## Six-track rescue robot

**Who needs it, and why**
- Fire and rescue teams must look into damaged buildings before they send people in.
- They need a radio-driven robot with two main tracks and four tracked flippers, which shows them what lies ahead.
- We are a small firm and build each robot to order, so customers will ask for other sensors and for single spare pieces years later.

**What it must do**
- Climb and descend stairs with risers up to 200 mm and noses up to 350 mm apart, and slopes up to 45°.
- Cross rubble without hanging up on its belly.
- Drive at 0.6 m/s or more.
- Point each flipper any way, independently, and swing it a quarter turn within 2 s.
- Bear peaks of 16 N m at a main track's axle and 35 N m at a flipper's pivot.
- Stay put on a 45° slope when stopped or without power.
- Show the view ahead and behind from near the floor, and an overview that includes its own front end. Sense heat and sound.
- Run for 1 hour on a 22.2 V battery supply.

**Limits**
- Mass: 22.5 kg, for two people to carry.
- Width: 550 mm.
- Length: 800 mm with flippers folded, 1,150 mm with them laid out.
- Height: 500 mm.
- Keep out dust, grit and splashes. It need not wade.
- Survive a fall onto a flipper without wrecking its drive.
- Batteries are changed on site with one hand tool.

**Volume and cost**
- 5 robots a year.
- A premium product: reliability comes before price.

**How we make things**
- We are a general machine shop with one fitter. Pieces must go together without hand fitting.
- Special tooling has to earn its place at five robots a year.

# The design

## 1. Loads from stairs and slopes
I calculate with 25 kg, because the first mass sum comes out there and not at 22.5.
- **45° slope:** 25 × 9.81 × sin 45° = 173 N. Shared by two tracks at a belt radius of 63 mm, that is 5.5 N m each.
- **Track peak:** 16 N m / 0.063 m = 254 N of pull per track.
- **Standing on four level flippers:** 245 N / 4 × 0.18 m = 11 N m each. On only two it is 22 N m.

## 2. Belts that cover the belly
Two narrow tracks with a hull between them would be lighter. But that hull's floor would stand only some 18 mm off the ground over most of the width, and any larger stone would lift the tracks. So two belts, each 170 mm wide, wrap the whole body and leave a 30 mm gap. Of the 370 mm across them, 340 mm is moving tread.

## 3. Flippers as long as their neighbours allow
The axles are 522 mm apart. With noses 350 mm apart, the main tracks can rest on one edge alone. With 180 mm arms laid out, the end axles span 882 mm, which always covers two.

Each flipper sweeps 180 + 73 = 253 mm, so two on one side pass with 522 − 506 = 16 mm to spare. The next arm that suits the belt pitch is 189 mm. Two of those would need 524 mm and collide.

## 4. One shaft for the main belt and the flipper belt
A motor in each flipper would need slip rings and four more drives. Instead the track shaft runs on through a hollow sleeve that carries the arm, and turns the flipper's root wheel outside it. All pulleys have one diameter, so the three belts of a side run at one speed. No cable crosses a moving joint, and a flipper turns without end.

The shaft is 17 mm 7075, in 6902 bearings. The sleeve runs in a 6806 and a 6810, 31.5 mm apart. With 211 N at the flipper and 500 N on each of pulley and root wheel, the 6810 carries about 1.5 kN, against a static rating near 6 kN.

## 5. Six gearmotors, one gear pair
The shaft occupies each axle's centre, so motors sit beside it and drive through 45 and 72 teeth of module 1.5, a ratio of 1.6. A gearhead straight on the axis would also be too weak: 11 and 25 N m peak.

| | Motor, rated / peak | After the gears | Needed |
|---|---|---|---|
| Track, 120 W, 28:1 | 5.4 / 11 N m | 8.6 / 17.6 N m | 5.5 / 16 N m |
| Flipper, 50 W, 319:1 | 15.5 / 25 N m | 24.8 / 40 N m | 22 / 35 N m |

The front motor drives the left track and the rear one the right. The two axle modules are then alike, and the motors' weight is balanced. Every motor has a spring-applied brake.

## 6. A clutch that gives before the gearhead
A fall onto a flipper would otherwise go straight into a 319:1 gearhead. Eight disc-spring stacks squeeze the flipper gear between two greased linings: 8 × 525 N × 0.1 × 2 faces × 45.5 mm = 38 N m. It is set on the bench to slip there: 0.1 mm of wear costs 8 %, and a clutch set at 35 would then slip at 32. The angle sensor sits after the clutch, so a slip does not lose the position.

## 7. Pulleys that let stones fall through
A closed drum packs with mud. Each main pulley is an open cage of four spoked wheels and one sprocket, keyed to the shaft and held by one circlip. Only the sprocket has teeth, so nothing has to be clocked.

Rubber lugs inside the belt both drive and guide it. At peak pull, a quarter of 254 N on one 8 × 10 mm lug is 0.8 MPa. Each gullet leaves 5 mm under its lug and opens inward.

Stock toothed belts have no tall lugs outside to grip stair edges. Rubber is moulded on bought woven bands, which need no joint: 10 main and 20 flipper belts a year. These two moulds are the special tooling I accept.

## 8. Holding the belt up between the axles
Ten polyethylene runners carry the straight runs. Two 7075 keels inside the bottom deck back the inner lower ones, and their ends bear under ledges on the bulkheads. The load therefore does not hang on a 1 mm sheet.

Between runner and pulley, an edge can lift the belt by an estimated 10 mm. The deck's aprons stop 6 mm beside the drive lugs, so that only smooth band meets sheet. Outside the gear cases, an edge wheel and a roller bear the belt's tall lugs.

## 9. Axles that slide to tension the belts
A sprung idler would take room and collect stones. Instead each axle module slides 7 mm in and 1 mm out on the side frames, and four jack screws push and square it. Both modules moved in give 2 × 14 = 28 mm of slack, which lets the drive lugs pass the wheels.

Dowelled frame joints have one round hole and one slot, so they need no fitting by hand.

## 10. Stopping, seeing and power
- Two 11.1 V, 10 Ah packs in series give 22.2 V and 222 Wh, one behind each side panel.
- The brakes have a supply rail that no motor can feed. The stop button opens it, so they close on a slope too.
- A camera and a heat sensor sit in the belt gap at each end. The printed nose has an upright face, so that its camera looks straight ahead, 76 mm above the floor. A face sloped back by 23° would aim it half a metre high at 1 m. A pole leaning back 30° carries the overview camera.

## How the pieces are made
- **Milled 6061:** spines, frames, bulkheads, gear cases. Pockets have end-mill corners and open to one side.
- **Turned:** shafts, sleeves, pulleys. Bores and shoulders come first, then keyways and windows.
- **Laser-cut 5052:** decks, trays, panels. Flat wherever possible.
- **Printed PA12:** noses, track gear cases, brackets, where load is low and shape awkward.
- **Turned acetal:** flipper wheels and rollers.
- **Bought:** gearmotors, bearings, seals, bands, packs, computer, cameras, radio.

## Order of assembly and service
1. Join side frames and bulkheads in sealant.
2. Build both axle modules aside, slide them on and clamp them.
3. Fit the bottom deck with its keels, then the boards.
4. Fit the mast, plug in every lead, close the top deck.
5. Slide the main belts on and jack the modules out.
6. Fit arms, flipper wheels and belts.
7. Close the hatches with the battery trays, then fit packs and panels.

Two end screws free a flipper belt. A main belt needs the wheels of both flippers on that side off first.

## Check against the brief
- **Mass 22.5 kg:** missed. Frame with drives 14.4, main belts 2.1, pulleys 4.0, flippers 4.5: about 25 kg. At least 2.5 kg must come out, first from the frame and the pulleys, whose strength then has to be worked out again; if that falls short, the buyer must say whether 25 will do.
- **Width 550:** met, 461 mm over the tip wheels.
- **Length 800 / 1,150:** met, 713 mm folded, including the camera pole's overhang, and 1,028 mm laid out.
- **Height 500:** met, about 451 mm.
- **Speed 0.6 m/s:** met at 22.2 V: 172 rpm × 22.2 / 24 / 1.6 = 99 rpm, which at 63 mm gives 0.66 m/s.
- **Quarter turn in 2 s:** met, 1.7 s at 53°/s.
- **Flippers point any way, independently:** met, each has its own motor, and neighbours pass with 16 mm to spare.
- **Track peak 16 N m:** the motor gives it, as 17.6 less 3 % in the gears is 17.1. The shaft's fatigue in bending at its keyways has to be worked out before release.
- **Flipper peak 35 N m:** not shown yet, as it hangs on the clutch's setting. That is 38 N m, only 2 below the gearhead's peak, and 0.1 mm of wear leaves 38 × 0.92 = 35. At each service a spring balance at the tip axle shows where it slips; below 200 N, or 36 N m, it is set again. How evenly it slips and how soon it wears are to be tested; if it strays below 35 or above 40, it needs a stronger gearhead and a higher setting. The pinion's key bears 304 MPa at this peak, and its strength must be worked out too.
- **Fall onto a flipper:** to be tested. The price of the clutch is that about 211 N at the tip, or 194 N once 0.1 mm has worn off, swings a flipper even with its brake on. An end-on fall bypasses the clutch: the buyer must name a height, for which I then calculate the sleeve's bearings.
- **For two people to carry:** missed. Two people who lift the 245 N robot by one flipper each put 123 N on it, and a jerk or an uneven lift could so drop it: the frame needs a carrying grip at each end. Only the belt gap has room for their feet, and at the rear the mast stands in it, so their place and mass have to be worked out. The model that follows has neither the grips nor the lighter pieces yet, and it can't be released without the grips, nor before the mass is settled.
- **Stairs, 45° slope, rubble:** spans (882 mm, against 2 × 403 if the 350 are level) and torque (8.6 N m against 5.5) suffice; grip to be tested. A flipper belt has nothing behind it: 110 N at mid-run sags it about 15 mm.
- **Staying put:** to be tested. Each track brake must hold 5.5 / 44.8 = 0.12 N m at the motor, whose specification must still name a brake torque.
- **Views, heat, sound:** met. Each end has a heat sensor, and the mast a microphone. The nose cameras look straight ahead and behind from 76 mm above the floor. With the front flippers laid out, their tip axles lie about 24° below the overview camera's horizon, and it is tilted down 10° with a wide lens.
- **1 hour at 22.2 V:** voltage met; time to be tested. The packs allow a mean draw of 222 W.
- **Dust and splashes:** gaskets, seals and grommets close hull and gear cases; to be tested. Motors, packs, power button, cameras, heat sensors, microphone and aerial amplifiers lie outside, with no sealing specified: they must be bought sealed or be covered.
- **Battery change:** met with a 2 mm hex key, three panel screws a side, with the flippers swung clear of the panels, by hand if the packs are flat.
- **No hand fitting:** met by the slotted dowel joints, which forgive 0.3 mm either way.
- **Cost, including the two belt moulds:** not costed, so whether the moulds earn their place is open.
- **Other sensors, single spares:** heat sensors and aerials unscrew from above, but a nose's screws lie behind a main belt and its pulley, which must come off first. All three video inputs are taken: a fourth camera needs another computer. A side frame has to be cut from its sealant.

design.py (build123d, millimetres) builds the pieces and their assembly, and ends with product, the parts list, where each made piece names the folder of its shop programs. Its other words: bodies: what moves as one, the first standing still; joins: how the copies of a body hold; joints: a tree, each at 0 in the pose drawn; couples: gears, screws, belts and cables; cables: drawn only; order: each copy with the way it comes from, and how far; show: about six seconds of the product at work; yearly: how many are made in a year; spec: the ratings, loads, sizes and flows of such a product; drives: what moves each axis. Part 1 of 4:

FILE: design.py
"""Six-track rescue robot: two wide main tracks and four tracked flippers, each turned by a motor of its own.

The two axle modules are alike, and so are the four corners. A corner's pieces have their axis along z, which points
outward; x points away from the hull. A size that ends in _AT is a distance from the robot's centre plane.
"""

import functools
import math

from build123d import *


# ---- Belts: rubber vulcanised on a seamless woven band, with one row of drive lugs inside that also guides it
DRIVE_PITCH, SPROCKET_TEETH = 18, 22
DRIVE_LUG, DRIVE_LUG_TIP, DRIVE_LUG_H, ROW_W = (8, 10), (5, 8), 4, 11  # along and across the belt, at root and tip; height; width of the lane that the lugs run in
GULLET_AT, GULLET_R, GULLET_FLANK = 56, 2.7, 13  # centre and radius of a gullet's round bottom, which leaves 5 mm under a lug for mud; slope of its flanks
TOOTH_ROUND, ROW_BASE = 1, 0.5  # the drive lugs stand on a strip of rubber, which lies on the tops of a sprocket's teeth
BAND_T, BAND_EDGE, BAND_HOLE_D = 1, 2, 4  # the rubber covers the band's edges, and passes through a hole in it to each drive lug
BAND_R = SPROCKET_TEETH * DRIVE_PITCH / (2 * math.pi)  # the band's cords, round any pulley
PULLEY_R = BAND_R - BAND_T / 2
WHEELBASE, ARM_L = 29 * DRIVE_PITCH, 10 * DRIVE_PITCH
BELT_AT, BELT_W, BELT_R = 15, 170, 65.5
LUG_PITCH, LUG_W = 36, 8
LUGS = [(30, 20, 5), (84, 20, 5), (156, 42, 7.5)]  # middle from the centre plane, length, height
AXLE_H = 73
FLIPPER_BELT_AT, FLIPPER_BELT_W, FLIPPER_BELT_R = 215.5, 24, 67
CLEAT_PITCH, CLEAT_W = 27, 3
FLIPPER_STEPS = [-5, 3, 0, 0]  # front right, front left, rear right, rear left, in halves of a tooth's pitch; up is positive
FLIPPER_ANGLES = [steps * 180 / SPROCKET_TEETH for steps in FLIPPER_STEPS]
STEP_H = 117.5

# ---- Bearings, seals and keys: bore, outside, width
SHAFT_BEARING, CASE_BEARING, COVER_BEARING, TIP_BEARING = (15, 28, 7), (30, 42, 7), (50, 65, 7), (10, 26, 8)  # 6902, 6806, 6810, 6000
EDGE_BEARING, EDGE_TIGHT = (70, 85, 7), 0.05  # 6714; its outer ring stays tight in the warm aluminium wheel
COVER_SEAL, ARM_SEAL, TRACK_SEAL = (50, 62, 5), (18, 24, 3), (28, 35, 4)
KEY_W, KEY_SUNK, KEY_HUB = 5, 3, 2.3  # DIN 6885
GEAR_KEY_L, PULLEY_KEY_L, SPROCKET_KEY_L, ROOT_KEY_L = 16, 10, 28, 18  # a plastic root wheel has two keys
CLIP_GROOVE_D, END_GROOVE_D, CLIP_GROOVE_W, CLIP_T = 16.2, 14.3, 1.1, 1  # DIN 471, 17 x 1 and 15 x 1
SNAP_GROOVE_D, SNAP_GROOVE_W, SNAP_RING = 68.2, 1.6, (2.3, 1.5)  # snap ring SW 70: width, thickness
CLEAR, PITCH = {3: 3.4, 4: 4.5, 5: 5.5}, {3: 0.5, 4: 0.7, 5: 0.8, 10: 1.5}  # ISO 273 and ISO 261
SUNK_HEAD_D = 6.72  # ISO 10642 M3
SINK = (SUNK_HEAD_D - CLEAR[3]) / 2
LEAD, PLAY, PRESS, TIGHT = 0.5, 0.04, 0.06, 0.012  # lead-in chamfer, sliding fit, press fit, and the fit of a bearing ring that is pressed in
SLIP, END_PLAY = 0.01, 0.1  # each axle bearing has one ring pressed in and one that slides home by hand
BOND = 0.1  # play of a round seat that is glued
SLIDE_PLAY, SLIDE_LEAD = 0.1, 1  # on each side, between an axle module's tongues and the faced side frames; the tongues' lead-in
FRAME_DOWEL, WALL_DOWEL = (4, 10, 5), (3, 10, 5)  # size, length, depth in the piece that it is pressed into
DOWEL_SLOT = (0.02, 0.6)  # of two dowels, one enters a reamed hole and the other a slot: its play across and along

# ---- Gearing, the same pair for tracks and flippers
MODULE, GEAR_TEETH, PINION_TEETH, BACKLASH = 1.5, 72, 45, 0.1
GEAR_W, PINION_W = 8, 8
CENTRES, MOTOR_ANGLE = MODULE * (GEAR_TEETH + PINION_TEETH) / 2, 194
MOTOR_XY = (CENTRES * math.cos(math.radians(MOTOR_ANGLE)), CENTRES * math.sin(math.radians(MOTOR_ANGLE)))
MOTOR_D, MOTOR_PILOT, MOTOR_PCD, MOTOR_SHAFT_D, MOTOR_COLLAR = 42, 28, 35, 12, 3.5
FLIPPER_MOTOR, TRACK_MOTOR = (60, 32, 18), (48, 56, 20)  # lengths of gearhead, motor, brake with sensors
MOTOR_LEADS = (6, 12)  # power and signal lead, from the motor's rear end
PINION_HUB_D, PINION_HUB_L, PINION_DISH_D, PINION_DISH = 22, 6, 57, 5.5
PINION_HOLES, PINION_KEY, PINION_KEY_L = (6, 14, 20), (4, 1.8), 12  # count, size, radius; width, depth in the hub

# ---- Main pulley and its shaft
SPINE_T, SPINE_WEB = 16, 4
INNER_END_AT, OUTER_END_AT = 25, 139
END_HUB_D, END_DISH, END_WEB, END_DISH_D = 28, 8, 3, 120  # a pulley is an open cage of four narrow wheels and one sprocket, so that stones fall through
END_W = END_DISH + END_WEB  # of rim and hub: the wheels nest, and the sprocket fills the lane between the outer two
END_SPOKES, END_SPOKE_W, END_WINDOW = 6, 8, (19, 57)  # windows between these radii
SPROCKET_DISH_D, SPROCKET_WINDOW = 114, (19, 49)
ROW_AT = OUTER_END_AT - END_W - ROW_W / 2
TUBE_D, TUBE_L = 22, (OUTER_END_AT - INNER_END_AT - 2 * END_DISH - 4 * END_W - ROW_W) / 2  # the two spacers
MIDDLE_END_AT = INNER_END_AT + 2 * END_DISH + 2 * END_W + TUBE_L
SHAFT_SEAT_D, SHAFT_COLLAR_D, SHAFT_AT = 17, 20, 0.4
INNER_BEARING_AT = 3  # held on the shaft by a circlip and in the spine by a cap, so that the shaft ties the gear case to the spine
CAP_D, CAP_T, CAP_SCREW_R = 46, 3.3, 18.5
GUIDE_R, GUIDE_T, GUIDE_EDGE, GUIDE_WINDOW = 64.5, 2.5, (61, 1.2), (19, 56)  # the bright disc at an idle pulley's inner end; radius and thickness of its thin edge

# ---- Track gearing and its case
TRACK_MOTOR_AT = SPINE_T / 2 - SPINE_WEB
TRACK_GEAR_AT, TRACK_GEAR_WINDOW = TRACK_MOTOR_AT + MOTOR_COLLAR + PINION_HUB_L, (19, 47)
TRACK_HUB_L = INNER_END_AT + END_DISH - TRACK_GEAR_AT
TRACK_CASE_R, TRACK_LOBE_R, TRACK_WALL, TRACK_ROOM, TRACK_LID_T = 58, 37.6, 1.5, 0.7, 2  # TRACK_ROOM: on each side of the gears
TRACK_BORE, TRACK_MOTOR_PAD, TRACK_BOSS_R, TRACK_PAD_R = 30, (44, 48), 4, 3.2  # the floor seals on the bearing cap, and a ring round the motor on the spine: bore, outside
TRACK_CASE_SCREWS = [(-33, 49.5), (-40.5, -49.5), (-118.5, -42), (-107, 12.5)]
TRACK_SEAL_BOSS_D, TRACK_DOME = 40, (19, 3.5)  # bore and depth of the room for the pinion's screw

# ---- Gear case, sleeve and slip clutch
CASE_AT, CASE_H, CASE_FLOOR, CASE_WALL, CASE_R, LOBE_R = 140, 22, 3, 2.5, 61, 38.5
CASE_BOSS_D, CASE_LIP, CASE_LIP_D, CORNER_R = 50, 1.5, 38, 3.5
TONGUE_T, TONGUE_W, TONGUE_END, FORK_W, FORK_ROOT, SLIDE_X = 5, 72, -174, 30, -134, -132  # SLIDE_X: where the sliding face begins
JACK_PAD_X, JACK_PAD_W = -128, 14
CLAMP_X, CLAMP_Y, SLOT_BACK, SLOT_ON = (-166, -150), 26, 1, 7  # both modules come 7 toward the hull: 28 of slack, and the drive lugs need 25 to pass the wheels
COVER_T, COVER_BOSS_D, COVER_BOSS_H, COVER_BEARING_Z, COVER_LIP_D = 3, EDGE_BEARING[0] - 2 * SLIP, 24.5, 11, 60
COVER_SCREW_INSET, COVER_HOLE_D, SCREW_BOSS_R = 2.8, 3.2, 2.45
COVER_SCREW_ANGLES, PAD_SCREW_X, DOWEL_ANGLE = (10, 55, 100, -35, -80), -121, -12
FLANK_SCREWS, FLANK_DOWEL = [(0.25, -1), (0.3, 1), (0.76, 1)], (0.76, -1)  # how far along a straight flank of the case, and which flank
ROLLER_XY, ROLLER_RIB, ROLLER_W, ROLLER_AXLE = (-71, 44), (10, 10), 12, (6, 8)  # the cover's rib: width, height
ROLLER_R = PULLEY_R - ROLLER_XY[1]
EDGE_BEARING_Z, EDGE_SHOULDER_D = 12, 73  # on the cover's boss
EDGE_RIM, EDGE_DISH, EDGE_WEB, EDGE_HUB_D, EDGE_LIP = 2, 6.5, 3, 90, (82, 1.5)  # the lip behind the bearing: bore, thickness
EDGE_SPOKES, EDGE_SPOKE_W, EDGE_WINDOW = 12, 5, (47, 58)
COVER_AT, SLEEVE_AT = CASE_AT + CASE_H, CASE_AT + CASE_LIP
SLEEVE_BORE, CLUTCH_PILOT_D, CLUTCH_D, CLUTCH_Z, SLEEVE_FLANGE_T = 24, 82, 100, 8, 2.5
SLEEVE_NECK, SLEEVE_RECESS = (32, 10), (21, 8, 8)  # diameter, length; mean radius, width, depth
LINING_BORE = CLUTCH_PILOT_D + 0.2
LINING_T, CLUTCH_PLATE_T, CLUTCH_PLATE_BORE, CLUTCH_SCREWS, CLUTCH_SCREW_R = 1, 4, 52, 8, 33
DISC_SPRING, DISCS = (6.2, 12.5, 0.7, 0.83), 7  # DIN 2093 A12.5: bore, outside, thickness, height as fitted (1.0 when free); how many in a stack
SPRING_POCKET_D, SPRING_FLOOR = 13, 3
GEAR_AT = SLEEVE_AT + CLUTCH_Z
RING = (CLUTCH_D, 106, CLUTCH_PLATE_T)  # the encoder's magnet ring, read on its rim: bore, outside, width
READER_ANGLE, READER, READER_GAP = 170, (20, 18, 5.5), 0.6  # length, width, height
READER_SCREW, READER_FOOT, READER_LEAD = (61, 5.5), 3, (70, 6)  # radius and half the spacing; height under the heads; radius and size of its lead's gland

# ---- Flipper
ARM_AT, ARM_T, ARM_HUB_R, ARM_ROOT_W, ARM_TIP_W, ARM_NECK, ARM_END = 188, 6, 38, 62, 20, 176, 190
BLADE_T, BLADE_X = 10, (26, 165)  # between hub and tip block the arm is thicker toward the wheels, so that the belt's pull doesn't toe the tip axle
ARM_SCREW_R, ARM_SLOT, ARM_SLOT_SUNK = 19.5, 4, (10.5, 3)
FLANGE_R, DRUM_W, FLANGE_T = 71, 25, 2
DRUM_AT = FLIPPER_BELT_AT - DRUM_W / 2
RIM_BORE_R, FLANGE_BORE_R, WHEEL_SCREW_R = 54, 46, 50.5
ROOT_DRUM_W = (DRUM_W + ROW_W) / 2  # the drum is split beside its teeth
RIM_SCREW_R, RIM_SCREW_TEETH, MUD_WAY_D = 57, (2, 8, 13, 19), 5.2  # the rim's screws pass through these teeth; a way for mud behind each gullet
TIP_GROOVE_R = 57  # the drive lugs run loosely in this groove
ROOT_HUB_R, ROOT_HUB_Z, ROOT_WEB_Z, ROOT_DISH_R = 14, -3, (6, 18), (47, 53)
ROOT_SPOKES = (10, 9, 46, 42)  # count, width, radius at the rim, radius of their curve
TIP_SPOKES = (13, 9, 52, 60)
TIP_FLANGE_T, TIP_WEB_T, TIP_HUB_W, TIP_HUB_R, TIP_DISH_R, TIP_DISH_ANGLE = 2.5, 10, 20, 16.5, 53, 30
TIP_BLOCK = (-12, 13, 21, 26, 6)  # from, lip, to (along the arm, from the tip axle), width, thickness under the pin
TIP_CHEEK_X, TIP_PROUD, PIN_COLLAR_D = 4, 1, 15
WINDOW_R = 2.2  # corners of the windows between the spokes

# ---- Hull
HULL_H, HULL_L, WALL_T, WALL_FLOOR, WALL_RIM, POCKET_R = 108, 240, 6, 1.5, 11, 6.5
GASKET_T, GASKET_SEAT, LEDGE = 3, 2, (3.5, 3)  # closed-cell foam, a third of it squeezed when metal meets metal; width and height of the ledge that carries the top deck's gasket
HATCH, HATCH_GASKET_W, HATCH_SCREW_X, HATCH_SCREW_Y = (62, -37, 19), 4, 70.5, (-30, 12)  # a way in to fuses and plugs, shut by the battery tray: half its length, bottom, top
PANEL_SEAL_T, PANEL_SEAL_SEAT = 1, 0.8  # rubber under sockets and fuse holders, free and fitted
WALL_DOWEL_Y, BEAM_DOWEL_Y, SPINE_DOWEL_Y = 17, 18, (1, 17)
FRAME_POCKETS, BULKHEAD_RIB_W, BULKHEAD_SCREW_Y = [(-86, -22, 27, 43), (57, 81, 26.5, 48.5)], 8, 41  # from, to, bottom, top
BULKHEAD_W, BULKHEAD_POCKET_X, BULKHEAD_RIB_X = 2 * (CASE_AT - WALL_T), 122, 64
MOTOR_GROMMET, SMALL_GROMMET, GROMMET_LIP = (25, 30), (16, 20), 2  # hole and flange; the grommets are split, and the plugs pass their holes
GROMMET_BORES = [((3, 0), 5), ((-3, 0), 3), ((0, 6), 2.5)]  # place and size for a motor's power and signal lead, and an angle reader's
SOCKET_XY, FUSE_XY = (0, 38), (46, 38)  # the battery's socket and fuse
SOCKET_CUT, SOCKET_SCREW_X, FUSE_D = (16.4, 8.6), 12.5, 12  # XT60 panel socket, and a fuse holder's M12 x 1 neck
FRAME_GROMMET, BULKHEAD_GROMMETS = (69, 38), [(-39, 22), (39, -8), (106, 22)]  # for the high and the low flipper motor, and the track motor
BEAM_X, BEAM_T, BEAM_SCREW_Y, BEAM_RAIL, SPINE_SCREW_Y = -127, 8, 28, 7, 27
BEAM_WINDOWS = [(14, 70), (78, 126)]
SPINE_END, SPINE_RIM, SPINE_NOTCH, SPINE_BOSS, SPINE_LIP_D = 36, 9, (14, 23), (-4, 22), 24  # the bearing boss: centre, radius
SPINE_DECK_X, SPINE_POST_X, SPINE_POST_TAP = (-95, -66), (-35, 7), 10.5
SPINE_JACK_Y, SPINE_JACK_L, SPINE_JACK_TAP = 49, 25, 19
SPINE_WAY_X, WAY_Y, WAY_D, WAY_SHIFT, NOSE_WAY_D, SLEEVING_T = -17, -12, 10, 1.2, 7, 0.45  # the wide cable ways lie off the centre plane, beside the spine's web
STOP_WAY = (-46, 5)  # place and size of the hole for the stop button's lead
SPINE_WINDOW = (-100, -28, -42, -6)  # from, to, bottom, top
DECK_T, DECK_L, DECK_TONGUE, DECK_NECK_W = 1, 410, (70, 298), 20  # the top deck's tongues: width and length over both; their necks pass the track gear cases
APRON_W = 2 * (ROW_AT - ROW_W)  # the bottom deck's aprons under the motors stay out of the drive lugs' lanes, as an edge lifts the belt between runner and pulley
ROOF_AT, EDGE_SCREW_X = 164, (-88, 0, 88)  # the top deck roofs the battery bays; the decks' screws along a bulkhead, between the runners
DRAIN_PLUG, KEEL = (10, 14), (HULL_L - 2 * WALL_T - 2, 10, 8)  # hole and flange; a beam inside the bottom deck, over each inner runner
SPANNER_WINDOW = (34, 121, 138)  # width, from, to: for the spines' jack screws
SERVICE_Y, SERVICE_SOCKET = 88, (19, 5, 22)  # in the gap between the belts; cap, height, depth
RUNNER, RUNNER_X, RUNNER_SCREW_MID = (266, 14, 7), (40, CASE_AT - WALL_T / 2), 52
SILL_RUNNER_X, SILL_T, SILL_RAIL_W, SILL_ARM_W, SILL_ARM_X, SILL_TAP = 164, 8, 8, 10, (30, 105), 11  # carries the belt's tall lugs under a battery bay
JACK_BLOCK, JACK_X, JACK_H, JACK_SCREW_Y = (12, 28, 14), -151, 8, 9
TRAY, MOUNT, MOUNT_XY, STANDOFF_H = (252, 216, 1.5), (10, 10), (114.5, 38), 6
TRAY_Z = MOUNT[1] + TRAY[2] - HULL_H / 2

# ---- Batteries and side panels
SHEET_T, BEND_R = 1.5, 1.5
PANEL_AT, PANEL_L, PANEL_Y, PANEL_RETURN, PANEL_BEND_R = 178, 336, (-48, 52), 12, 4
STRIP_L, STRIP_Y, STRIP_T, STRIP_SCREW_X = 184, (-60, -48), 2, 77
BUTTON_XY, BUTTON_D, POWER_BUTTON, BUTTON_PLUG = (122, 28), 16, (18, 2, 20), (14, 7)  # head, height, depth; its plug: diameter, length
HOOK_X, HOOK_TAB, HOOK_Z = (58, 75), (62, 71), 30  # a panel's top flange drops over a tab on each tongue of the battery tray, and hangs on its shoulders
HOOK_FLANGE, HOOK_LIFT, HOOK_PLAY = 13, 3, 0.3
BATTERY, BATTERY_PAD, PAD_SQUEEZE = (155, 70, 31), (130, 66, 3), 1
BATTERY_AT = CASE_AT + SHEET_T + BATTERY_PAD[2] - PAD_SQUEEZE
BATTERY_TOP_H, BATTERY_END_H, HATCH_SCREW = 20, 24, (6, 6, 0.8)  # the tray's screws: length, and a head low enough to stay clear of the pack

# ---- Sensor heads in the centre gap
NOSE_W, NOSE_CHEEK_X, NOSE_SCREWS = 22, 26, [(31.5, -22), (31.5, 9)]
NOSE_FACE = [(56, -28), (60, -16), (60, 22)]  # chin, tip and brow, from the axle; tip and brow are in line, so that the camera between them looks straight ahead
NOSE_CAMERA, LENS_D = (13, 17), 10  # diameter and length
MOUNT_FRONT, MOUNT_TOP, MOUNT_BACK_T, MOUNT_SCREW_X, MOUNT_GROOVE = 50, 41, 6, (24, 32), (5, 1.5)
HEAT_SENSOR, HEAT_SCREW = (16, 13, 22), (28, 7.5)

# ---- Mast; y is measured from the rear axle
POST_W, POST_Y, POST_H, POST_SCREW_Y = 18, (-42, 24), 37, (-27, -3)
BAR_Y, BAR_W, BAR_T, AERIAL_X, BAR_HEAD_ROOM = -13, 40, 11, 120, (11, 3.2)
SADDLE, SADDLE_SCREW_X, TUNNEL = (72, 40, 9), 27, (12, 5)
POLE_LEAN, POLE_Y, POLE_BLOCK = 30, -23, (23, 26, 52)
POLE_TUBE, POLE_TUBE_FROM, POLE_TUBE_TO = (16, 10), 22, 119
POLE_ROD, POLE_ROD_FROM, POLE_ROD_TO = (6, 4), 89, 268
HOLDER_D, HOLDER_FROM, CAMERA_YZ, CAMERA_TILT = 14, 252, (-19, 30), 10
CAMERA_BODY, CAMERA_LENS, CAMERA_LEAD, YOKE_T = (22, 24, 18), (22, 15), -7, 3
AERIAL_FLANGE, AERIAL_FOOT, AERIAL_SCREW_R = (40, 7), (27, 25), 16.7
AERIAL_POST, AERIAL_SOCKET, AERIAL_COLLAR = (19, 13, 36), 12, (29, 26)
AERIAL_PLUG, AERIAL_ROD, AERIAL_KNUCKLE = (12, 21), (13, 117), (25, 37, 4)  # the seams below and above the rod's knuckle, and its pin
AMPLIFIER, AMPLIFIER_X, AMPLIFIER_SCREW_X, AMPLIFIER_PLUG = (32, 16, 19), 63, 10, (18, 18, 21)
MICROPHONE_XY, MICROPHONE_H, MICROPHONE_D = (94, -15), 42, 14
STOP_AT, STOP_TILT, STOP_BUTTON = (31, 40, 22), 30, (30, 20.6, 22)  # behind the bar, above the belts and outside the flippers' sweep; head, height, depth
STOP_PLATE, STOP_STRUT, STOP_SCREW_X, STOP_FOOT, STOP_TAP = (28, 5), 6, 9, 5, 10  # width and thickness of the bracket's face

# ---- Boards, lying on the tray
BOARD_T, BOARD_HOLE_INSET = 1.6, 4
DRIVER, DRIVER_XY = (78, 60), [(-83, 76), (0, 76), (83, 76)]
POWER_BOARD, POWER_XY = (112, 84), (-54, 0)
COMPUTER, COMPUTER_XY = (100, 80, 22), (60, 0)
DRIVER_SOCKETS = {"power": (-23, -23), "motor": (17, -23), "hall": (34, 0), "encoder": (-34, 0), "can in": (21, 25), "can out": (-21, 25)}
POWER_OUTLETS = [(x, side * 35) for side in (-1, 1) for x in (-20, 4, 28)]
POWER_SOCKETS = {"right battery": (-49, 12), "left battery": (-49, -12), "power button": (-42, 36), "stop button": (-42, -36), "computer": (50, -20), "right amplifier": (51, 8), "left amplifier": (51, 22),
                 "charger": (-38, 12), "voltages": (42, -28)}
RADIO, RADIO_XY, RADIO_POST = (44, 30, 4), (20, -14), 6

LOW = (Align.CENTER, Align.CENTER, Align.MIN)
HIGH = (Align.CENTER, Align.CENTER, Align.MAX)


# ======== Sketches and features that several pieces share

def polar(radius, angle, centre=(0, 0)):
    return centre[0] + radius * math.cos(math.radians(angle)), centre[1] + radius * math.sin(math.radians(angle))


def ring_of(radius, count, start=0):
    return [polar(radius, start + 360 * k / count) for k in range(count)]


def four(x, y):
    return [(-x, -y), (x, -y), (x, y), (-x, y)]


def section(*corners):
    """Half the section of a turned piece. A corner is (radius, z), or (radius, z, chamfer)."""
    with BuildSketch(Plane.XZ) as half:
        with BuildLine():
            Polyline([c[:2] for c in corners], close=True)
        make_face()
        for r, z, size in (c for c in corners if len(c) == 3):
            chamfer(half.vertices().sort_by_distance((r, z))[0], size)
    return half.sketch


def bush_section(bore, outside, length, edge=LEAD):
    return section((bore / 2, 0, edge), (outside / 2, 0, edge), (outside / 2, length, edge), (bore / 2, length, edge))


def span(x0, x1, y0, y1, radius=0):
    """A rectangle between four lines."""
    with BuildSketch() as shape:
        with Locations(((x0 + x1) / 2, (y0 + y1) / 2)):
            RectangleRounded(abs(x1 - x0), abs(y1 - y0), radius) if radius else Rectangle(abs(x1 - x0), abs(y1 - y0))
    return shape.sketch


def holes(plane, points, d, depth, lead=0):
    """Holes that go into a plane from above, as one cutter."""
    with BuildPart() as cutter:
        with Locations(plane), Locations(*points):
            Cylinder(d / 2, depth, align=HIGH)
            if lead:
                Cone(d / 2, d / 2 + lead, lead, align=HIGH)
    return cutter.part


def tapped(plane, points, d, depth):
    """Blind tapped holes: the thread at its major diameter, and the core drill three pitches deeper."""
    return holes(plane, points, d, depth) + holes(plane, points, d - PITCH[d], depth + 3 * PITCH[d])


def dowel_slot(pair, d):
    """The slot for the second of two dowels. It points at the first, so it clocks the piece and forgives their distance."""
    ((x0, y0), (x, y)), (across, along) = pair, DOWEL_SLOT
    with BuildSketch() as slot:
        with Locations((x, y)):
            SlotOverall(d + along, d + across, rotation=math.degrees(math.atan2(y - y0, x - x0)))
    return slot.sketch


def top(z):
    return Plane.XY.offset(z)


def under(z):
    """The plane at z, seen from below; x stays and y turns round."""
    return Plane((0, 0, z), x_dir=(1, 0, 0), z_dir=(0, 0, -1))


def edge_face(x=None, y=None):
    """The edge of a plate at x or y, seen from outside: its first axis is the plate's y or x, and points lie at the plate's z = 0."""
    if x is not None:
        return Plane((x, 0, 0), x_dir=(0, 1, 0), z_dir=(math.copysign(1, x), 0, 0))
    return Plane((0, y, 0), x_dir=(1, 0, 0), z_dir=(0, math.copysign(1, y), 0))


def keyway(bore, width, depth):
    return span(0, bore / 2 + depth, -width / 2, width / 2)


def teeth(count):
    """An involute gear's outline, 20 degrees, with a tooth on +x."""
    pitch = MODULE * count / 2
    base, tip, root = pitch * math.cos(math.radians(20)), pitch + MODULE, pitch - 1.25 * MODULE
    involute = lambda r: math.degrees(math.tan(math.acos(base / r)) - math.acos(base / r))
    half = lambda r: math.degrees((math.pi * MODULE / 2 - BACKLASH) / (2 * pitch)) + involute(pitch) - involute(r)
    step, flank = 360 / count, (root, pitch, tip)
    with BuildSketch() as outline:
        with BuildLine():
            for a in (k * step for k in range(count)):
                ThreePointArc([polar(r, a - half(r)) for r in flank])
                Line(polar(tip, a - half(tip)), polar(tip, a + half(tip)))
                ThreePointArc([polar(r, a + half(r)) for r in flank])
                Line(polar(root, a + half(root)), polar(root, a + step - half(root)))
        make_face()
    return outline.sketch


def tooth_gaps(count):
    with BuildSketch() as gaps:
        Circle(MODULE * (count / 2 + 2))
        add(teeth(count), mode=Mode.SUBTRACT)
    return gaps.sketch


def straight_window(inner, outer, spokes=END_SPOKES, width=END_SPOKE_W, corner=4.5):
    """One window between straight spokes."""
    with BuildSketch() as windows:
        Circle(outer)
        Circle(inner, mode=Mode.SUBTRACT)
        with PolarLocations(outer / 2, spokes):
            Rectangle(outer + 2, width, mode=Mode.SUBTRACT)
        fillet(windows.vertices(), corner)
    return windows.faces().sort_by_distance(polar(outer, 180 / spokes))[0]


def flank_angle(big, small):
    """Where the straight flanks of a gear case begin, from the line of centres."""
    return math.degrees(math.acos((big - small) / CENTRES))


def egg(big, small):
    """An outline round gear and pinion."""
    slant = flank_angle(big, small)
    with BuildSketch() as shape:
        with BuildLine():
            round_gear = ThreePointArc([polar(big, MOTOR_ANGLE + a) for a in (slant, 180, -slant)])
            round_pinion = ThreePointArc([polar(small, MOTOR_ANGLE + a, MOTOR_XY) for a in (-slant, 0, slant)])
            Line(round_gear @ 1, round_pinion @ 0)
            Line(round_pinion @ 1, round_gear @ 0)
        make_face()
    return shape.sketch


def curved_window(count, width, rim, curve):
    """One window between spokes that leave the hub radially and sweep clockwise."""
    with BuildSketch() as window:
        with Locations(polar(curve, 360 / count - 90)):
            Circle(curve - width / 2)
        with Locations((0, -curve)):
            Circle(curve + width / 2, mode=Mode.SUBTRACT)
        Circle(rim, mode=Mode.INTERSECT)
        fillet(window.vertices(), WINDOW_R)
    return window.face()


def pattern(shape, count):
    with BuildSketch() as shapes:
        with PolarLocations(0, count):
            add(shape)
    return shapes.sketch


def loop(centres, inner, outer):
    """A belt round two equal pulleys, the first at the origin and the second on +x."""
    with BuildSketch() as belt:
        with Locations((centres / 2, 0)):
            SlotCenterToCenter(centres, 2 * outer)
            SlotCenterToCenter(centres, 2 * inner, mode=Mode.SUBTRACT)
    return belt.sketch


def stations(centres, pitch, radius):
    """Places along such a belt, clockwise from the top of the first pulley: x along it, z outward."""
    half, places = centres + math.pi * BAND_R, []
    for k in range(round(2 * half / pitch)):
        lap, s = divmod(k * pitch + 1e-9, half)
        turn = math.degrees(max(s - centres, 0) / BAND_R)
        places.append(Pos(centres / 2, 0) * Rot(0, 0, 180 * lap) * Pos(min(s, centres) - centres / 2, 0) * Rot(0, 0, -turn) * Pos(0, radius) * Rot(-90, 0, 0))
    return places


# ======== Belts

def band(centres, width, row):
    with BuildPart() as part:
        extrude(loop(centres, PULLEY_R, PULLEY_R + BAND_T), width / 2 - BAND_EDGE, both=True)
        with Locations(*stations(centres, DRIVE_PITCH, BAND_R)), Locations((0, -row)):
            Cylinder(BAND_HOLE_D / 2, 2 * BAND_T, mode=Mode.SUBTRACT)
    return part.part


def drive_lugs(centres, row):
    """The row of lugs inside a belt, on its strip."""
    with BuildPart() as lug:
        with BuildSketch(top(-ROW_BASE / 2)):
            Rectangle(*DRIVE_LUG)
        with BuildSketch(top(-DRIVE_LUG_H)):
            Rectangle(*DRIVE_LUG_TIP)
        loft(ruled=True)
    with BuildPart() as lugs:
        extrude(top(row) * loop(centres, PULLEY_R - ROW_BASE, PULLEY_R), DRIVE_LUG[1] / 2, both=True)
        with Locations(*stations(centres, DRIVE_PITCH, PULLEY_R)), Locations((0, -row)):
            add(lug.part)
    return lugs.part


def tread(centres, width, radius, row, pitch, lugs):
    inside, room = drive_lugs(centres, row), band(centres, width, row)
    with BuildPart() as part:
        extrude(loop(centres, PULLEY_R, radius), width / 2, both=True)
        for middle, length, thick, height in lugs:
            with Locations(*stations(centres, pitch, radius - 0.5)), Locations((0, -middle)):
                Box(thick, length, height + 0.5, align=LOW)
        add(inside)
        add(room, mode=Mode.SUBTRACT)
    return part.part


BELT_MIDDLE = BELT_AT + BELT_W / 2
MAIN_ROW = ROW_AT - BELT_MIDDLE


def make_main_band():
    return band(WHEELBASE, BELT_W, MAIN_ROW)


def make_main_tread():
    return tread(WHEELBASE, BELT_W, BELT_R, MAIN_ROW, LUG_PITCH, [(at - BELT_MIDDLE, length, LUG_W, height) for at, length, height in LUGS])


def make_flipper_band():
    return band(ARM_L, FLIPPER_BELT_W, 0)


def make_flipper_tread():
    return tread(ARM_L, FLIPPER_BELT_W, FLIPPER_BELT_R, 0, CLEAT_PITCH, [(0, FLIPPER_BELT_W, CLEAT_W, AXLE_H - FLIPPER_BELT_R)])


def sprocket_outline():
    """The teeth that drive every belt; the first gullet is on +x."""
    reach = PULLEY_R - GULLET_AT + DRIVE_LUG_H
    with BuildSketch() as gullet:
        with BuildLine():
            bottom = ThreePointArc([polar(GULLET_R, a, (GULLET_AT, 0)) for a in (90 + GULLET_FLANK, 180, -90 - GULLET_FLANK)])
            Polyline(bottom @ 1, bottom @ 1 + Vector(polar(reach, -GULLET_FLANK)), bottom @ 0 + Vector(polar(reach, GULLET_FLANK)), bottom @ 0)
        make_face()
    with BuildSketch() as shape:
        Circle(PULLEY_R - ROW_BASE)
        with PolarLocations(0, SPROCKET_TEETH):
            add(gullet.sketch, mode=Mode.SUBTRACT)
        fillet(shape.vertices().filter_by(lambda v: math.hypot(v.X, v.Y) > PULLEY_R - 1), TOOTH_ROUND)
    return shape.sketch


def sprocket_gaps():
    with BuildSketch() as gaps:
        Circle(PULLEY_R + 1)
        add(sprocket_outline(), mode=Mode.SUBTRACT)
    return gaps.sketch


# ======== Main pulley and track gearing

ROOT_HUB_AT = DRUM_AT + ROOT_HUB_Z
ROOT_FACE_AT = DRUM_AT + ROOT_WEB_Z[1]
SHAFT_L = ROOT_FACE_AT - 0.1 - SHAFT_AT  # the washer nips the plastic hub, then seats on the shaft
CLIP_AT = OUTER_END_AT - END_DISH  # the circlip holds wheels and gear against the shaft's collar
END_CLIP_AT = INNER_BEARING_AT - CLIP_GROOVE_W
KEYS = [(TRACK_GEAR_AT + TRACK_HUB_L / 2, GEAR_KEY_L, SHAFT_SEAT_D), (INNER_END_AT + END_DISH + END_W / 2, PULLEY_KEY_L, SHAFT_SEAT_D), (MIDDLE_END_AT - END_DISH - END_W / 2, PULLEY_KEY_L, SHAFT_SEAT_D),
        (ROW_AT - END_DISH, SPROCKET_KEY_L, SHAFT_SEAT_D), ((ROOT_HUB_AT + ROOT_FACE_AT) / 2, ROOT_KEY_L, SHAFT_BEARING[0])]  # place, length, shaft diameter
SHAFT_TAP = 14


def shaft_section():
    inner, outer, seat, collar = (SHAFT_BEARING[0] + TIGHT) / 2, (SHAFT_BEARING[0] - SLIP) / 2, (SHAFT_SEAT_D - PLAY) / 2, SHAFT_COLLAR_D / 2
    a, b, c = (at - SHAFT_AT for at in (INNER_BEARING_AT + SHAFT_BEARING[2], TRACK_GEAR_AT, ARM_AT - SHAFT_BEARING[2]))
    return section((0, 0), (inner, 0, LEAD), (inner, a), (seat, a, 0.3), (seat, a + 1), (collar, a + 1, 0.3), (collar, b, 0.3), (seat, b), (seat, c, 0.3), (outer, c),
                   (outer, SHAFT_L, LEAD), (0, SHAFT_L))


def make_track_shaft():
    with BuildPart() as part:
        revolve(shaft_section(), Axis.Z)
        for at, d in ((END_CLIP_AT, END_GROOVE_D), (CLIP_AT, CLIP_GROOVE_D)):
            with BuildSketch(top(at - SHAFT_AT)):
                Circle(SHAFT_COLLAR_D / 2)
                Circle(d / 2, mode=Mode.SUBTRACT)
            extrude(amount=CLIP_GROOVE_W, mode=Mode.SUBTRACT)
        for side, keys in ((1, KEYS), (-1, KEYS[-1:])):
            for at, length, d in keys:
                with BuildSketch(Plane.YZ.offset(side * (d / 2 - KEY_SUNK))), Locations((0, at - SHAFT_AT)):
                    SlotOverall(length, KEY_W, rotation=90)
                extrude(amount=side * KEY_W, mode=Mode.SUBTRACT)
        add(tapped(top(SHAFT_L), [(0, 0)], 5, SHAFT_TAP), mode=Mode.SUBTRACT)
    return part.part


CAP_SCREWS = ring_of(CAP_SCREW_R, 2, 90)
CAP_SEAT = INNER_BEARING_AT + SHAFT_BEARING[2] + END_PLAY - SPINE_T / 2


def bearing_cap_section():
    seat, lip = (SHAFT_BEARING[1] + 2 * BOND) / 2, SPINE_LIP_D / 2
    return section((seat, 0, 0.3), (CAP_D / 2, 0), (CAP_D / 2, CAP_T, 0.3), (lip, CAP_T), (lip, CAP_SEAT), (seat, CAP_SEAT))


def make_bearing_cap():
    with BuildPart() as part:
        revolve(bearing_cap_section(), Axis.Z)
        add(holes(top(CAP_T), CAP_SCREWS, CLEAR[3], CAP_T, SINK), mode=Mode.SUBTRACT)
    return part.part


def dished(dish_d, radius, *edge):
    """The section of a pulley's wheel: the rim stands on one side of the web, and the hub on the other."""
    bore, hub, length = SHAFT_SEAT_D / 2, END_HUB_D / 2, END_DISH + END_W
    return section((bore, END_DISH, LEAD), (dish_d / 2, END_DISH), (dish_d / 2, 0), (radius, 0, *edge), (radius, END_W, *edge), (hub, END_W), (hub, length, LEAD), (bore, length, LEAD))


def pulley_end_section():
    return dished(END_DISH_D, PULLEY_R, 1)


def make_pulley_end():
    with BuildPart() as part:
        revolve(pulley_end_section(), Axis.Z)
        extrude(top(END_DISH) * pattern(straight_window(*END_WINDOW), END_SPOKES), END_WEB, mode=Mode.SUBTRACT)
        extrude(top(END_DISH) * keyway(SHAFT_SEAT_D, KEY_W, KEY_HUB), END_W, mode=Mode.SUBTRACT)
    return part.part


def sprocket_section():
    return dished(SPROCKET_DISH_D, PULLEY_R)


def make_sprocket():
    """Its gullets cut right through the rim, so that the lugs push mud out into the open cage."""
    with BuildPart() as part:
        revolve(sprocket_section(), Axis.Z)
        extrude(sprocket_gaps(), END_W, mode=Mode.SUBTRACT)
        extrude(top(END_DISH) * pattern(straight_window(*SPROCKET_WINDOW), END_SPOKES), END_WEB, mode=Mode.SUBTRACT)
        extrude(top(END_DISH) * keyway(SHAFT_SEAT_D, KEY_W, KEY_HUB), END_W, mode=Mode.SUBTRACT)
    return part.part


def pulley_tube_section():
    return bush_section(SHAFT_SEAT_D + BOND, TUBE_D, TUBE_L, 0.3)


def make_pulley_tube():
    with BuildPart() as part:
        revolve(pulley_tube_section(), Axis.Z)
    return part.part


GEAR_R, PINION_R = MODULE * (GEAR_TEETH / 2 + 1), MODULE * (PINION_TEETH / 2 + 1)


def hubbed(*rim):
    """The section of a wheel with a long keyed hub, from the corners of its rim."""
    bore, hub = SHAFT_SEAT_D / 2, TRACK_SEAL[0] / 2
    return section((bore, 0, LEAD), *rim, (hub, rim[-1][1]), (hub, TRACK_HUB_L, 1), (bore, TRACK_HUB_L, LEAD))


def track_gear_section():
    return hubbed((GEAR_R, 0), (GEAR_R, GEAR_W))


def make_track_gear():
    with BuildPart() as part:
        revolve(track_gear_section(), Axis.Z)
        extrude(tooth_gaps(GEAR_TEETH), GEAR_W, mode=Mode.SUBTRACT)
        extrude(pattern(straight_window(*TRACK_GEAR_WINDOW), END_SPOKES), GEAR_W, mode=Mode.SUBTRACT)
        extrude(keyway(SHAFT_SEAT_D, KEY_W, KEY_HUB), TRACK_HUB_L, mode=Mode.SUBTRACT)
    return part.part


def guide_disc_section():
    radius, thin = GUIDE_EDGE
    return hubbed((GUIDE_R, 0), (GUIDE_R, thin, 0.3), (radius, thin), (radius - 2 * (GUIDE_T - thin), GUIDE_T))


def make_guide_disc():
    with BuildPart() as part:
        revolve(guide_disc_section(), Axis.Z)
        extrude(pattern(straight_window(*GUIDE_WINDOW), END_SPOKES), GUIDE_T, mode=Mode.SUBTRACT)
        extrude(keyway(SHAFT_SEAT_D, KEY_W, KEY_HUB), TRACK_HUB_L, mode=Mode.SUBTRACT)
    return part.part


TRACK_FLOOR_AT, TRACK_LID_AT = TRACK_GEAR_AT - TRACK_ROOM - TRACK_WALL, TRACK_GEAR_AT + GEAR_W + TRACK_ROOM


def track_case_outline():
    with BuildSketch() as shape:
        add(egg(TRACK_CASE_R, TRACK_LOBE_R))
        with Locations(*TRACK_CASE_SCREWS):
            Circle(TRACK_BOSS_R)
    return shape.sketch


def make_track_case():
    """A grease case round a track's gears. Its floor stands off the spine, to pass the nose."""
    height, feet = TRACK_LID_AT - TRACK_FLOOR_AT, SPINE_T / 2 - TRACK_FLOOR_AT
    motor_bore, motor_pad = TRACK_MOTOR_PAD
    with BuildPart() as part:
        extrude(track_case_outline(), height)
        with BuildSketch(top(height)):
            add(egg(TRACK_CASE_R - TRACK_WALL, TRACK_LOBE_R - TRACK_WALL))
            with Locations(*TRACK_CASE_SCREWS):
                Circle(TRACK_BOSS_R, mode=Mode.SUBTRACT)
            Circle(TRACK_CASE_R - TRACK_WALL - 0.1)
            with Locations(MOTOR_XY):
                Circle(TRACK_LOBE_R - TRACK_WALL - 0.1)
        extrude(amount=TRACK_WALL - height, mode=Mode.SUBTRACT)
        with BuildSketch():
            with Locations(MOTOR_XY):
                Circle(motor_pad / 2)
            with Locations(*TRACK_CASE_SCREWS):
                Circle(TRACK_PAD_R)
        extrude(amount=feet)
        for points, d in (([(0, 0)], TRACK_BORE), ([MOTOR_XY], motor_bore), (TRACK_CASE_SCREWS, CLEAR[3])):
            add(holes(top(height), points, d, height - feet), mode=Mode.SUBTRACT)
    return part.part


def make_track_case_lid():
    (shaft, seat, width), (room, deep) = TRACK_SEAL, TRACK_DOME
    with BuildPart() as part:
        extrude(track_case_outline(), TRACK_LID_T)
        Cylinder(TRACK_SEAL_BOSS_D / 2, TRACK_WALL + width, align=LOW)
        with Locations(MOTOR_XY):
            Cylinder(room / 2 + TRACK_WALL, deep + TRACK_WALL, align=LOW)
            Cylinder(room / 2, deep, align=LOW, mode=Mode.SUBTRACT)
        add(holes(top(TRACK_WALL + width), [(0, 0)], seat, width, LEAD), mode=Mode.SUBTRACT)
        add(holes(top(TRACK_WALL), [(0, 0)], shaft + 2, TRACK_WALL), mode=Mode.SUBTRACT)
        add(holes(top(TRACK_LID_T), TRACK_CASE_SCREWS, CLEAR[3], TRACK_LID_T, SINK), mode=Mode.SUBTRACT)
    return part.part


def pinion_section():
    bore = MOTOR_SHAFT_D / 2
    return section((bore, -PINION_HUB_L, 0.3), (PINION_HUB_D / 2, -PINION_HUB_L, LEAD), (PINION_HUB_D / 2, 0), (PINION_R, 0), (PINION_R, PINION_W), (bore, PINION_W, 0.3))


def make_pinion():
    count, d, radius = PINION_HOLES
    with BuildPart() as part:
        revolve(pinion_section(), Axis.Z)
        with BuildSketch(top(PINION_W)):
            Circle(PINION_DISH_D / 2)
            Circle(PINION_HUB_D / 2, mode=Mode.SUBTRACT)
        extrude(amount=-PINION_DISH, mode=Mode.SUBTRACT)
        extrude(tooth_gaps(PINION_TEETH), PINION_W, mode=Mode.SUBTRACT)
        extrude(keyway(MOTOR_SHAFT_D, *PINION_KEY), PINION_W, both=True, mode=Mode.SUBTRACT)
        add(holes(top(PINION_W), ring_of(radius, count, 30), d, PINION_W), mode=Mode.SUBTRACT)
    return part.part


# ======== Flipper drive: case, cover, sleeve and slip clutch

MOTOR_SCREWS = [polar(MOTOR_PCD / 2, 45 + 90 * k, MOTOR_XY) for k in range(4)]


def on_flank(along, side):
    """A place in the case's wall, on one of its straight flanks."""
    return polar(CASE_R + along * (LOBE_R - CASE_R) - COVER_SCREW_INSET, MOTOR_ANGLE + side * flank_angle(CASE_R, LOBE_R), polar(along * CENTRES, MOTOR_ANGLE))


COVER_SCREWS = [polar(CASE_R - COVER_SCREW_INSET, a) for a in COVER_SCREW_ANGLES] + [on_flank(*place) for place in FLANK_SCREWS] + [(PAD_SCREW_X, 0)]
COVER_DOWELS = [polar(CASE_R - COVER_SCREW_INSET, DOWEL_ANGLE), on_flank(*FLANK_DOWEL)]
ROLLER_HOLES = [(ROLLER_XY[0], side * ROLLER_XY[1]) for side in (-1, 1)]  # the roller takes the lower one, and a screw shuts the other
CLAMP_SCREWS = [(x, side * CLAMP_Y) for x in CLAMP_X for side in (-1, 1)]
BEAM_SCREWS, BEAM_DOWELS = ([(BEAM_X, side * y) for side in (-1, 1)] for y in (BEAM_SCREW_Y, BEAM_DOWEL_Y))
READER_SCREWS = [polar(side * READER_SCREW[1], READER_ANGLE + 90, polar(READER_SCREW[0], READER_ANGLE)) for side in (-1, 1)]
READER_WAY = polar(READER_LEAD[0], READER_ANGLE)
CASE_TAP, CASE_DOWEL = 8, (3, 8, 5)  # size, length, depth in the case


def blended(shape, plain, radius):
    """The shape, with a radius at each corner that the plain one hasn't."""
    with BuildSketch() as sketch:
        add(shape)
        fillet([v for v in sketch.vertices() if all(v.distance_to(w) > 0.01 for w in plain.vertices())], radius)
    return sketch.sketch


def wall_outline():
    """The outline of the case's wall, with the pad that the jack screw bears on."""
    with BuildSketch() as shape:
        add(egg(CASE_R, LOBE_R))
        add(span(JACK_PAD_X, MOTOR_XY[0], -JACK_PAD_W / 2, JACK_PAD_W / 2))
    return blended(shape.sketch, egg(CASE_R, LOBE_R), 2)


def roller_rib():
    with BuildSketch() as rib:
        with Locations((ROLLER_XY[0], 0)):
            SlotCenterToCenter(2 * ROLLER_XY[1], ROLLER_RIB[0], rotation=90)
    return rib.sketch


def cover_outline():
    with BuildSketch() as shape:
        add(wall_outline())
        add(roller_rib())
        fillet(shape.vertices().filter_by(lambda v: abs(v.X - ROLLER_XY[0]) < ROLLER_RIB[0] and 0 < v.Y < ROLLER_XY[1] - 1), 2)
    return shape.sketch


def case_outline():
    with BuildSketch() as shape:
        add(span(TONGUE_END, 0, -TONGUE_W / 2, TONGUE_W / 2))
        add(span(TONGUE_END, FORK_ROOT, -FORK_W / 2, FORK_W / 2), mode=Mode.SUBTRACT)
        fillet(shape.vertices().filter_by(lambda v: v.X < FORK_ROOT + 1), CORNER_R)
        add(egg(CASE_R, LOBE_R))
        fillet(shape.vertices().filter_by(lambda v: v.X > FORK_ROOT + 1 and abs(abs(v.Y) - TONGUE_W / 2) < 0.01), POCKET_R)
    return shape.sketch


def case_pocket():
    plain = egg(CASE_R - CASE_WALL, LOBE_R - CASE_WALL)
    with BuildSketch() as shape:
        add(plain)
        with Locations(*COVER_SCREWS, *COVER_DOWELS):
            Circle(SCREW_BOSS_R, mode=Mode.SUBTRACT)
        fillet(shape.vertices().filter_by(lambda v: plain.wire().distance_to(v) < 0.01 and all(v.distance_to(w) > 0.01 for w in plain.vertices())), CORNER_R)
    return shape.sketch


def clamp_slots():
    with BuildSketch() as slots:
        with Locations(*[(x + (SLOT_ON - SLOT_BACK) / 2, y) for x, y in CLAMP_SCREWS]):
            SlotCenterToCenter(SLOT_ON + SLOT_BACK, CLEAR[5])
    return slots.sketch

def make_gear_case():
    seat = CASE_LIP + CASE_BEARING[2]
    with BuildPart() as part:
        extrude(case_outline(), TONGUE_T)
        extrude(wall_outline(), CASE_H)
        extrude(top(CASE_FLOOR) * case_pocket(), CASE_H, mode=Mode.SUBTRACT)
        Cylinder(CASE_BOSS_D / 2, seat, align=LOW)
        add(holes(top(seat), [(0, 0)], CASE_BEARING[1] - TIGHT, CASE_BEARING[2], LEAD), mode=Mode.SUBTRACT)
        add(holes(top(seat), [(0, 0)], CASE_LIP_D, seat), mode=Mode.SUBTRACT)
        for points, d in (([MOTOR_XY], MOTOR_PILOT), (MOTOR_SCREWS + BEAM_SCREWS, CLEAR[4]), (BEAM_DOWELS[:1], FRAME_DOWEL[0]), (READER_SCREWS, 3), ([READER_WAY], READER_LEAD[1])):
            add(holes(top(TONGUE_T), points, d, TONGUE_T), mode=Mode.SUBTRACT)
        extrude(dowel_slot(BEAM_DOWELS, FRAME_DOWEL[0]), TONGUE_T, mode=Mode.SUBTRACT)
        extrude(clamp_slots(), TONGUE_T, mode=Mode.SUBTRACT)
        with BuildSketch(Plane.XZ):  # the face that slides on the hull, with its lead-in
            Polygon((TONGUE_END, 0), (SLIDE_X, 0), (SLIDE_X, SLIDE_PLAY), (TONGUE_END + SLIDE_LEAD, SLIDE_PLAY), (TONGUE_END, SLIDE_PLAY + SLIDE_LEAD), align=None)
        extrude(amount=TONGUE_W, both=True, mode=Mode.SUBTRACT)
        add(tapped(top(CASE_H), COVER_SCREWS, 3, CASE_TAP), mode=Mode.SUBTRACT)
        add(holes(top(CASE_H), COVER_DOWELS, CASE_DOWEL[0], CASE_DOWEL[2] + 1), mode=Mode.SUBTRACT)
    return part.part


SNAP_Z = EDGE_BEARING_Z + EDGE_BEARING[2]


def make_gear_cover():
    with BuildPart() as part:
        extrude(cover_outline(), COVER_T)
        extrude(roller_rib(), ROLLER_RIB[1])
        Cylinder(COVER_BOSS_D / 2, COVER_BOSS_H, align=LOW)
        chamfer(part.edges().group_by(Axis.Z)[-1], LEAD)
        Cylinder(EDGE_SHOULDER_D / 2, EDGE_BEARING_Z, align=LOW)
        with BuildSketch(top(SNAP_Z)):
            Circle(EDGE_SHOULDER_D / 2)
            Circle(SNAP_GROOVE_D / 2, mode=Mode.SUBTRACT)
        extrude(amount=SNAP_GROOVE_W, mode=Mode.SUBTRACT)
        add(holes(under(0), [(0, 0)], COVER_BEARING[1] - TIGHT, COVER_BEARING_Z + COVER_BEARING[2], LEAD), mode=Mode.SUBTRACT)
        add(holes(top(COVER_BOSS_H), [(0, 0)], COVER_SEAL[1], COVER_SEAL[2], LEAD), mode=Mode.SUBTRACT)
        add(holes(top(COVER_BOSS_H), [(0, 0)], COVER_LIP_D, COVER_BOSS_H), mode=Mode.SUBTRACT)
        for points, d in ((COVER_SCREWS, COVER_HOLE_D), (ROLLER_HOLES, 5), (COVER_DOWELS[:1], CASE_DOWEL[0])):
            add(holes(top(ROLLER_RIB[1]), points, d, ROLLER_RIB[1]), mode=Mode.SUBTRACT)
        extrude(dowel_slot(COVER_DOWELS, CASE_DOWEL[0]), COVER_T, mode=Mode.SUBTRACT)
    return part.part


SLEEVE_L = ARM_AT - SLEEVE_AT
SLEEVE_FLANGE_Z = CLUTCH_Z + GEAR_W + LINING_T
CLUTCH_HOLES = ring_of(CLUTCH_SCREW_R, CLUTCH_SCREWS)
ARM_SCREWS, ARM_DOWELS = ring_of(ARM_SCREW_R, 4, 45), ring_of(ARM_SCREW_R, 2)
ARM_TAP, ARM_DOWEL = 11, (4, 12, 7)  # size, length, depth in the sleeve


def sleeve_section():
    inner, outer, pilot, bore = (CASE_BEARING[0] - SLIP) / 2, (COVER_BEARING[0] - SLIP) / 2, (CLUTCH_PILOT_D - 2 * PLAY) / 2, SLEEVE_BORE / 2
    neck, housing = SLEEVE_NECK[0] / 2, (SHAFT_BEARING[1] - TIGHT) / 2
    flange, shoulder, seat = SLEEVE_FLANGE_Z + SLEEVE_FLANGE_T, COVER_AT + COVER_BEARING_Z - END_PLAY - SLEEVE_AT, SLEEVE_L - SHAFT_BEARING[2]
    return section((bore, 0, LEAD), (inner, 0, LEAD), (inner, CASE_BEARING[2]), (inner + 1.5, CASE_BEARING[2]), (inner + 1.5, CLUTCH_Z), (pilot, CLUTCH_Z, LEAD),
                   (pilot, SLEEVE_FLANGE_Z), (CLUTCH_D / 2, SLEEVE_FLANGE_Z), (CLUTCH_D / 2, flange, LEAD), (neck, flange), (neck, flange + SLEEVE_NECK[1]),
                   (outer + 1, flange + SLEEVE_NECK[1]), (outer + 1, shoulder), (outer, shoulder), (outer, SLEEVE_L, 1), (housing, SLEEVE_L, LEAD), (housing, seat), (bore, seat))


def make_flipper_sleeve():
    radius, width, depth = SLEEVE_RECESS
    with BuildPart() as part:
        revolve(sleeve_section(), Axis.Z)
        with BuildSketch(top(CLUTCH_Z)):
            Circle(radius + width / 2)
            Circle(radius - width / 2, mode=Mode.SUBTRACT)
        extrude(amount=depth, mode=Mode.SUBTRACT)
        add(holes(top(CLUTCH_Z + SPRING_FLOOR), CLUTCH_HOLES, CLEAR[5], SPRING_FLOOR), mode=Mode.SUBTRACT)
        add(holes(under(CLUTCH_Z + SPRING_FLOOR), CLUTCH_HOLES, SPRING_POCKET_D, SLEEVE_FLANGE_Z + SLEEVE_FLANGE_T - CLUTCH_Z - SPRING_FLOOR), mode=Mode.SUBTRACT)
        add(tapped(top(SLEEVE_L), ARM_SCREWS, 5, ARM_TAP), mode=Mode.SUBTRACT)
        add(holes(top(SLEEVE_L), ARM_DOWELS, ARM_DOWEL[0], ARM_DOWEL[2] + 1), mode=Mode.SUBTRACT)
    return part.part


def flipper_gear_section():
    return section((CLUTCH_PILOT_D / 2, 0, LEAD), (GEAR_R, 0), (GEAR_R, GEAR_W), (CLUTCH_PILOT_D / 2, GEAR_W, LEAD))


def make_flipper_gear():
    with BuildPart() as part:
        revolve(flipper_gear_section(), Axis.Z)
        extrude(tooth_gaps(GEAR_TEETH), GEAR_W, mode=Mode.SUBTRACT)
    return part.part


def washer(bore, outside, thickness, points=(), d=0):
    """A flat ring, with a circle of holes if it has one."""
    with BuildPart() as part:
        with BuildSketch():
            Circle(outside / 2)
            Circle(bore / 2, mode=Mode.SUBTRACT)
            for point in points:
                with Locations(point):
                    Circle(d / 2, mode=Mode.SUBTRACT)
        extrude(amount=thickness)
    return part.part


def make_clutch_lining():
    return washer(LINING_BORE, CLUTCH_D, LINING_T)


def make_clutch_plate():
    return washer(CLUTCH_PLATE_BORE, CLUTCH_D - BOND, CLUTCH_PLATE_T, CLUTCH_HOLES, 5)


ROLLER_SUNK = ROLLER_AXLE[1] - 0.3  # the seat of the screw's head


def roller_section():
    bore = ROLLER_AXLE[0] / 2 + 0.05
    return section((bore, 0, 0.3), (ROLLER_RIB[0] / 2, 0), (ROLLER_RIB[0] / 2, 1), (ROLLER_R, 1, 1), (ROLLER_R, ROLLER_W, 1), (5.5, ROLLER_W), (5.5, ROLLER_SUNK), (bore, ROLLER_SUNK))


def make_edge_roller():
    with BuildPart() as part:
        revolve(roller_section(), Axis.Z)
    return part.part


def edge_wheel_section():
    seat, width, (lip, thick), dish = (EDGE_BEARING[1] - EDGE_TIGHT) / 2, EDGE_BEARING[2], EDGE_LIP, PULLEY_R - EDGE_RIM
    return section((seat, 0, LEAD), (dish, 0), (dish, -EDGE_DISH), (PULLEY_R, -EDGE_DISH, 0.8), (PULLEY_R, EDGE_WEB, 0.8), (EDGE_HUB_D / 2, EDGE_WEB), (EDGE_HUB_D / 2, width + thick, LEAD),
                   (lip / 2, width + thick), (lip / 2, width), (seat, width))


def edge_window():
    return straight_window(*EDGE_WINDOW, EDGE_SPOKES, EDGE_SPOKE_W, 3.2)


def make_edge_wheel():
    """It runs on a sealed bearing on the gear cover's boss, so that the main belt's tall lugs are borne on both sides of the gear case."""
    with BuildPart() as part:
        revolve(edge_wheel_section(), Axis.Z)
        extrude(pattern(edge_window(), EDGE_SPOKES), EDGE_WEB, mode=Mode.SUBTRACT)
    return part.part


# ======== Flipper

def arm_outline():
    with BuildSketch() as shape:
        Polygon((0, -ARM_ROOT_W / 2), (ARM_NECK, -ARM_TIP_W / 2), (ARM_END, -ARM_TIP_W / 2), (ARM_END, ARM_TIP_W / 2), (ARM_NECK, ARM_TIP_W / 2), (0, ARM_ROOT_W / 2), align=None)
        Circle(ARM_HUB_R)
        fillet(shape.vertices().filter_by(lambda v: 0 < v.X < ARM_HUB_R and abs(v.Y) > 1), 15)
        fillet(shape.vertices().group_by(Axis.X)[-1], 3.5)
    return shape.sketch


def arm_slot(width):
    with BuildSketch() as slot:
        with Locations((ARM_L, 0)):
            SlotCenterToCenter(ARM_SLOT, width)
    return slot.sketch


def arm_ends():
    """Where the arm is thinned, under its screws and under the tip block."""
    with BuildSketch() as ends:
        add(span(-ARM_HUB_R, BLADE_X[0], -ARM_HUB_R - 1, ARM_HUB_R + 1))
        add(span(BLADE_X[1], ARM_END, -ARM_TIP_W, ARM_TIP_W))
    return ends.sketch


def make_arm():
    with BuildPart() as part:
        extrude(arm_outline(), BLADE_T)
        extrude(top(ARM_T) * arm_ends(), BLADE_T, mode=Mode.SUBTRACT)
        add(holes(under(0), [(0, 0)], ARM_SEAL[1], ARM_T, LEAD), mode=Mode.SUBTRACT)
        for points, d in ((ARM_SCREWS, CLEAR[5]), (ARM_DOWELS[:1], ARM_DOWEL[0])):
            add(holes(top(ARM_T), points, d, ARM_T), mode=Mode.SUBTRACT)
        extrude(dowel_slot(ARM_DOWELS, ARM_DOWEL[0]), ARM_T, mode=Mode.SUBTRACT)  # radial, so both dowels carry torque
        extrude(arm_slot(CLEAR[5]), ARM_T, mode=Mode.SUBTRACT)
        extrude(arm_slot(ARM_SLOT_SUNK[0]), ARM_SLOT_SUNK[1], mode=Mode.SUBTRACT)  # the screw's head passes the main belt
    return part.part


WHEEL_SCREWS, ROOT_TAP = ring_of(WHEEL_SCREW_R, 4, 45), 7.5
RIM_SCREWS, RIM_TAP = [polar(RIM_SCREW_R, (k + 0.5) * 360 / SPROCKET_TEETH) for k in RIM_SCREW_TEETH], 5.8


def root_rim_section():
    return section((RIM_BORE_R, ROOT_DRUM_W, LEAD), (PULLEY_R, ROOT_DRUM_W, LEAD), (PULLEY_R, DRUM_W), (FLANGE_R, DRUM_W, LEAD), (FLANGE_R, DRUM_W + FLANGE_T, LEAD), (RIM_BORE_R, DRUM_W + FLANGE_T, LEAD))
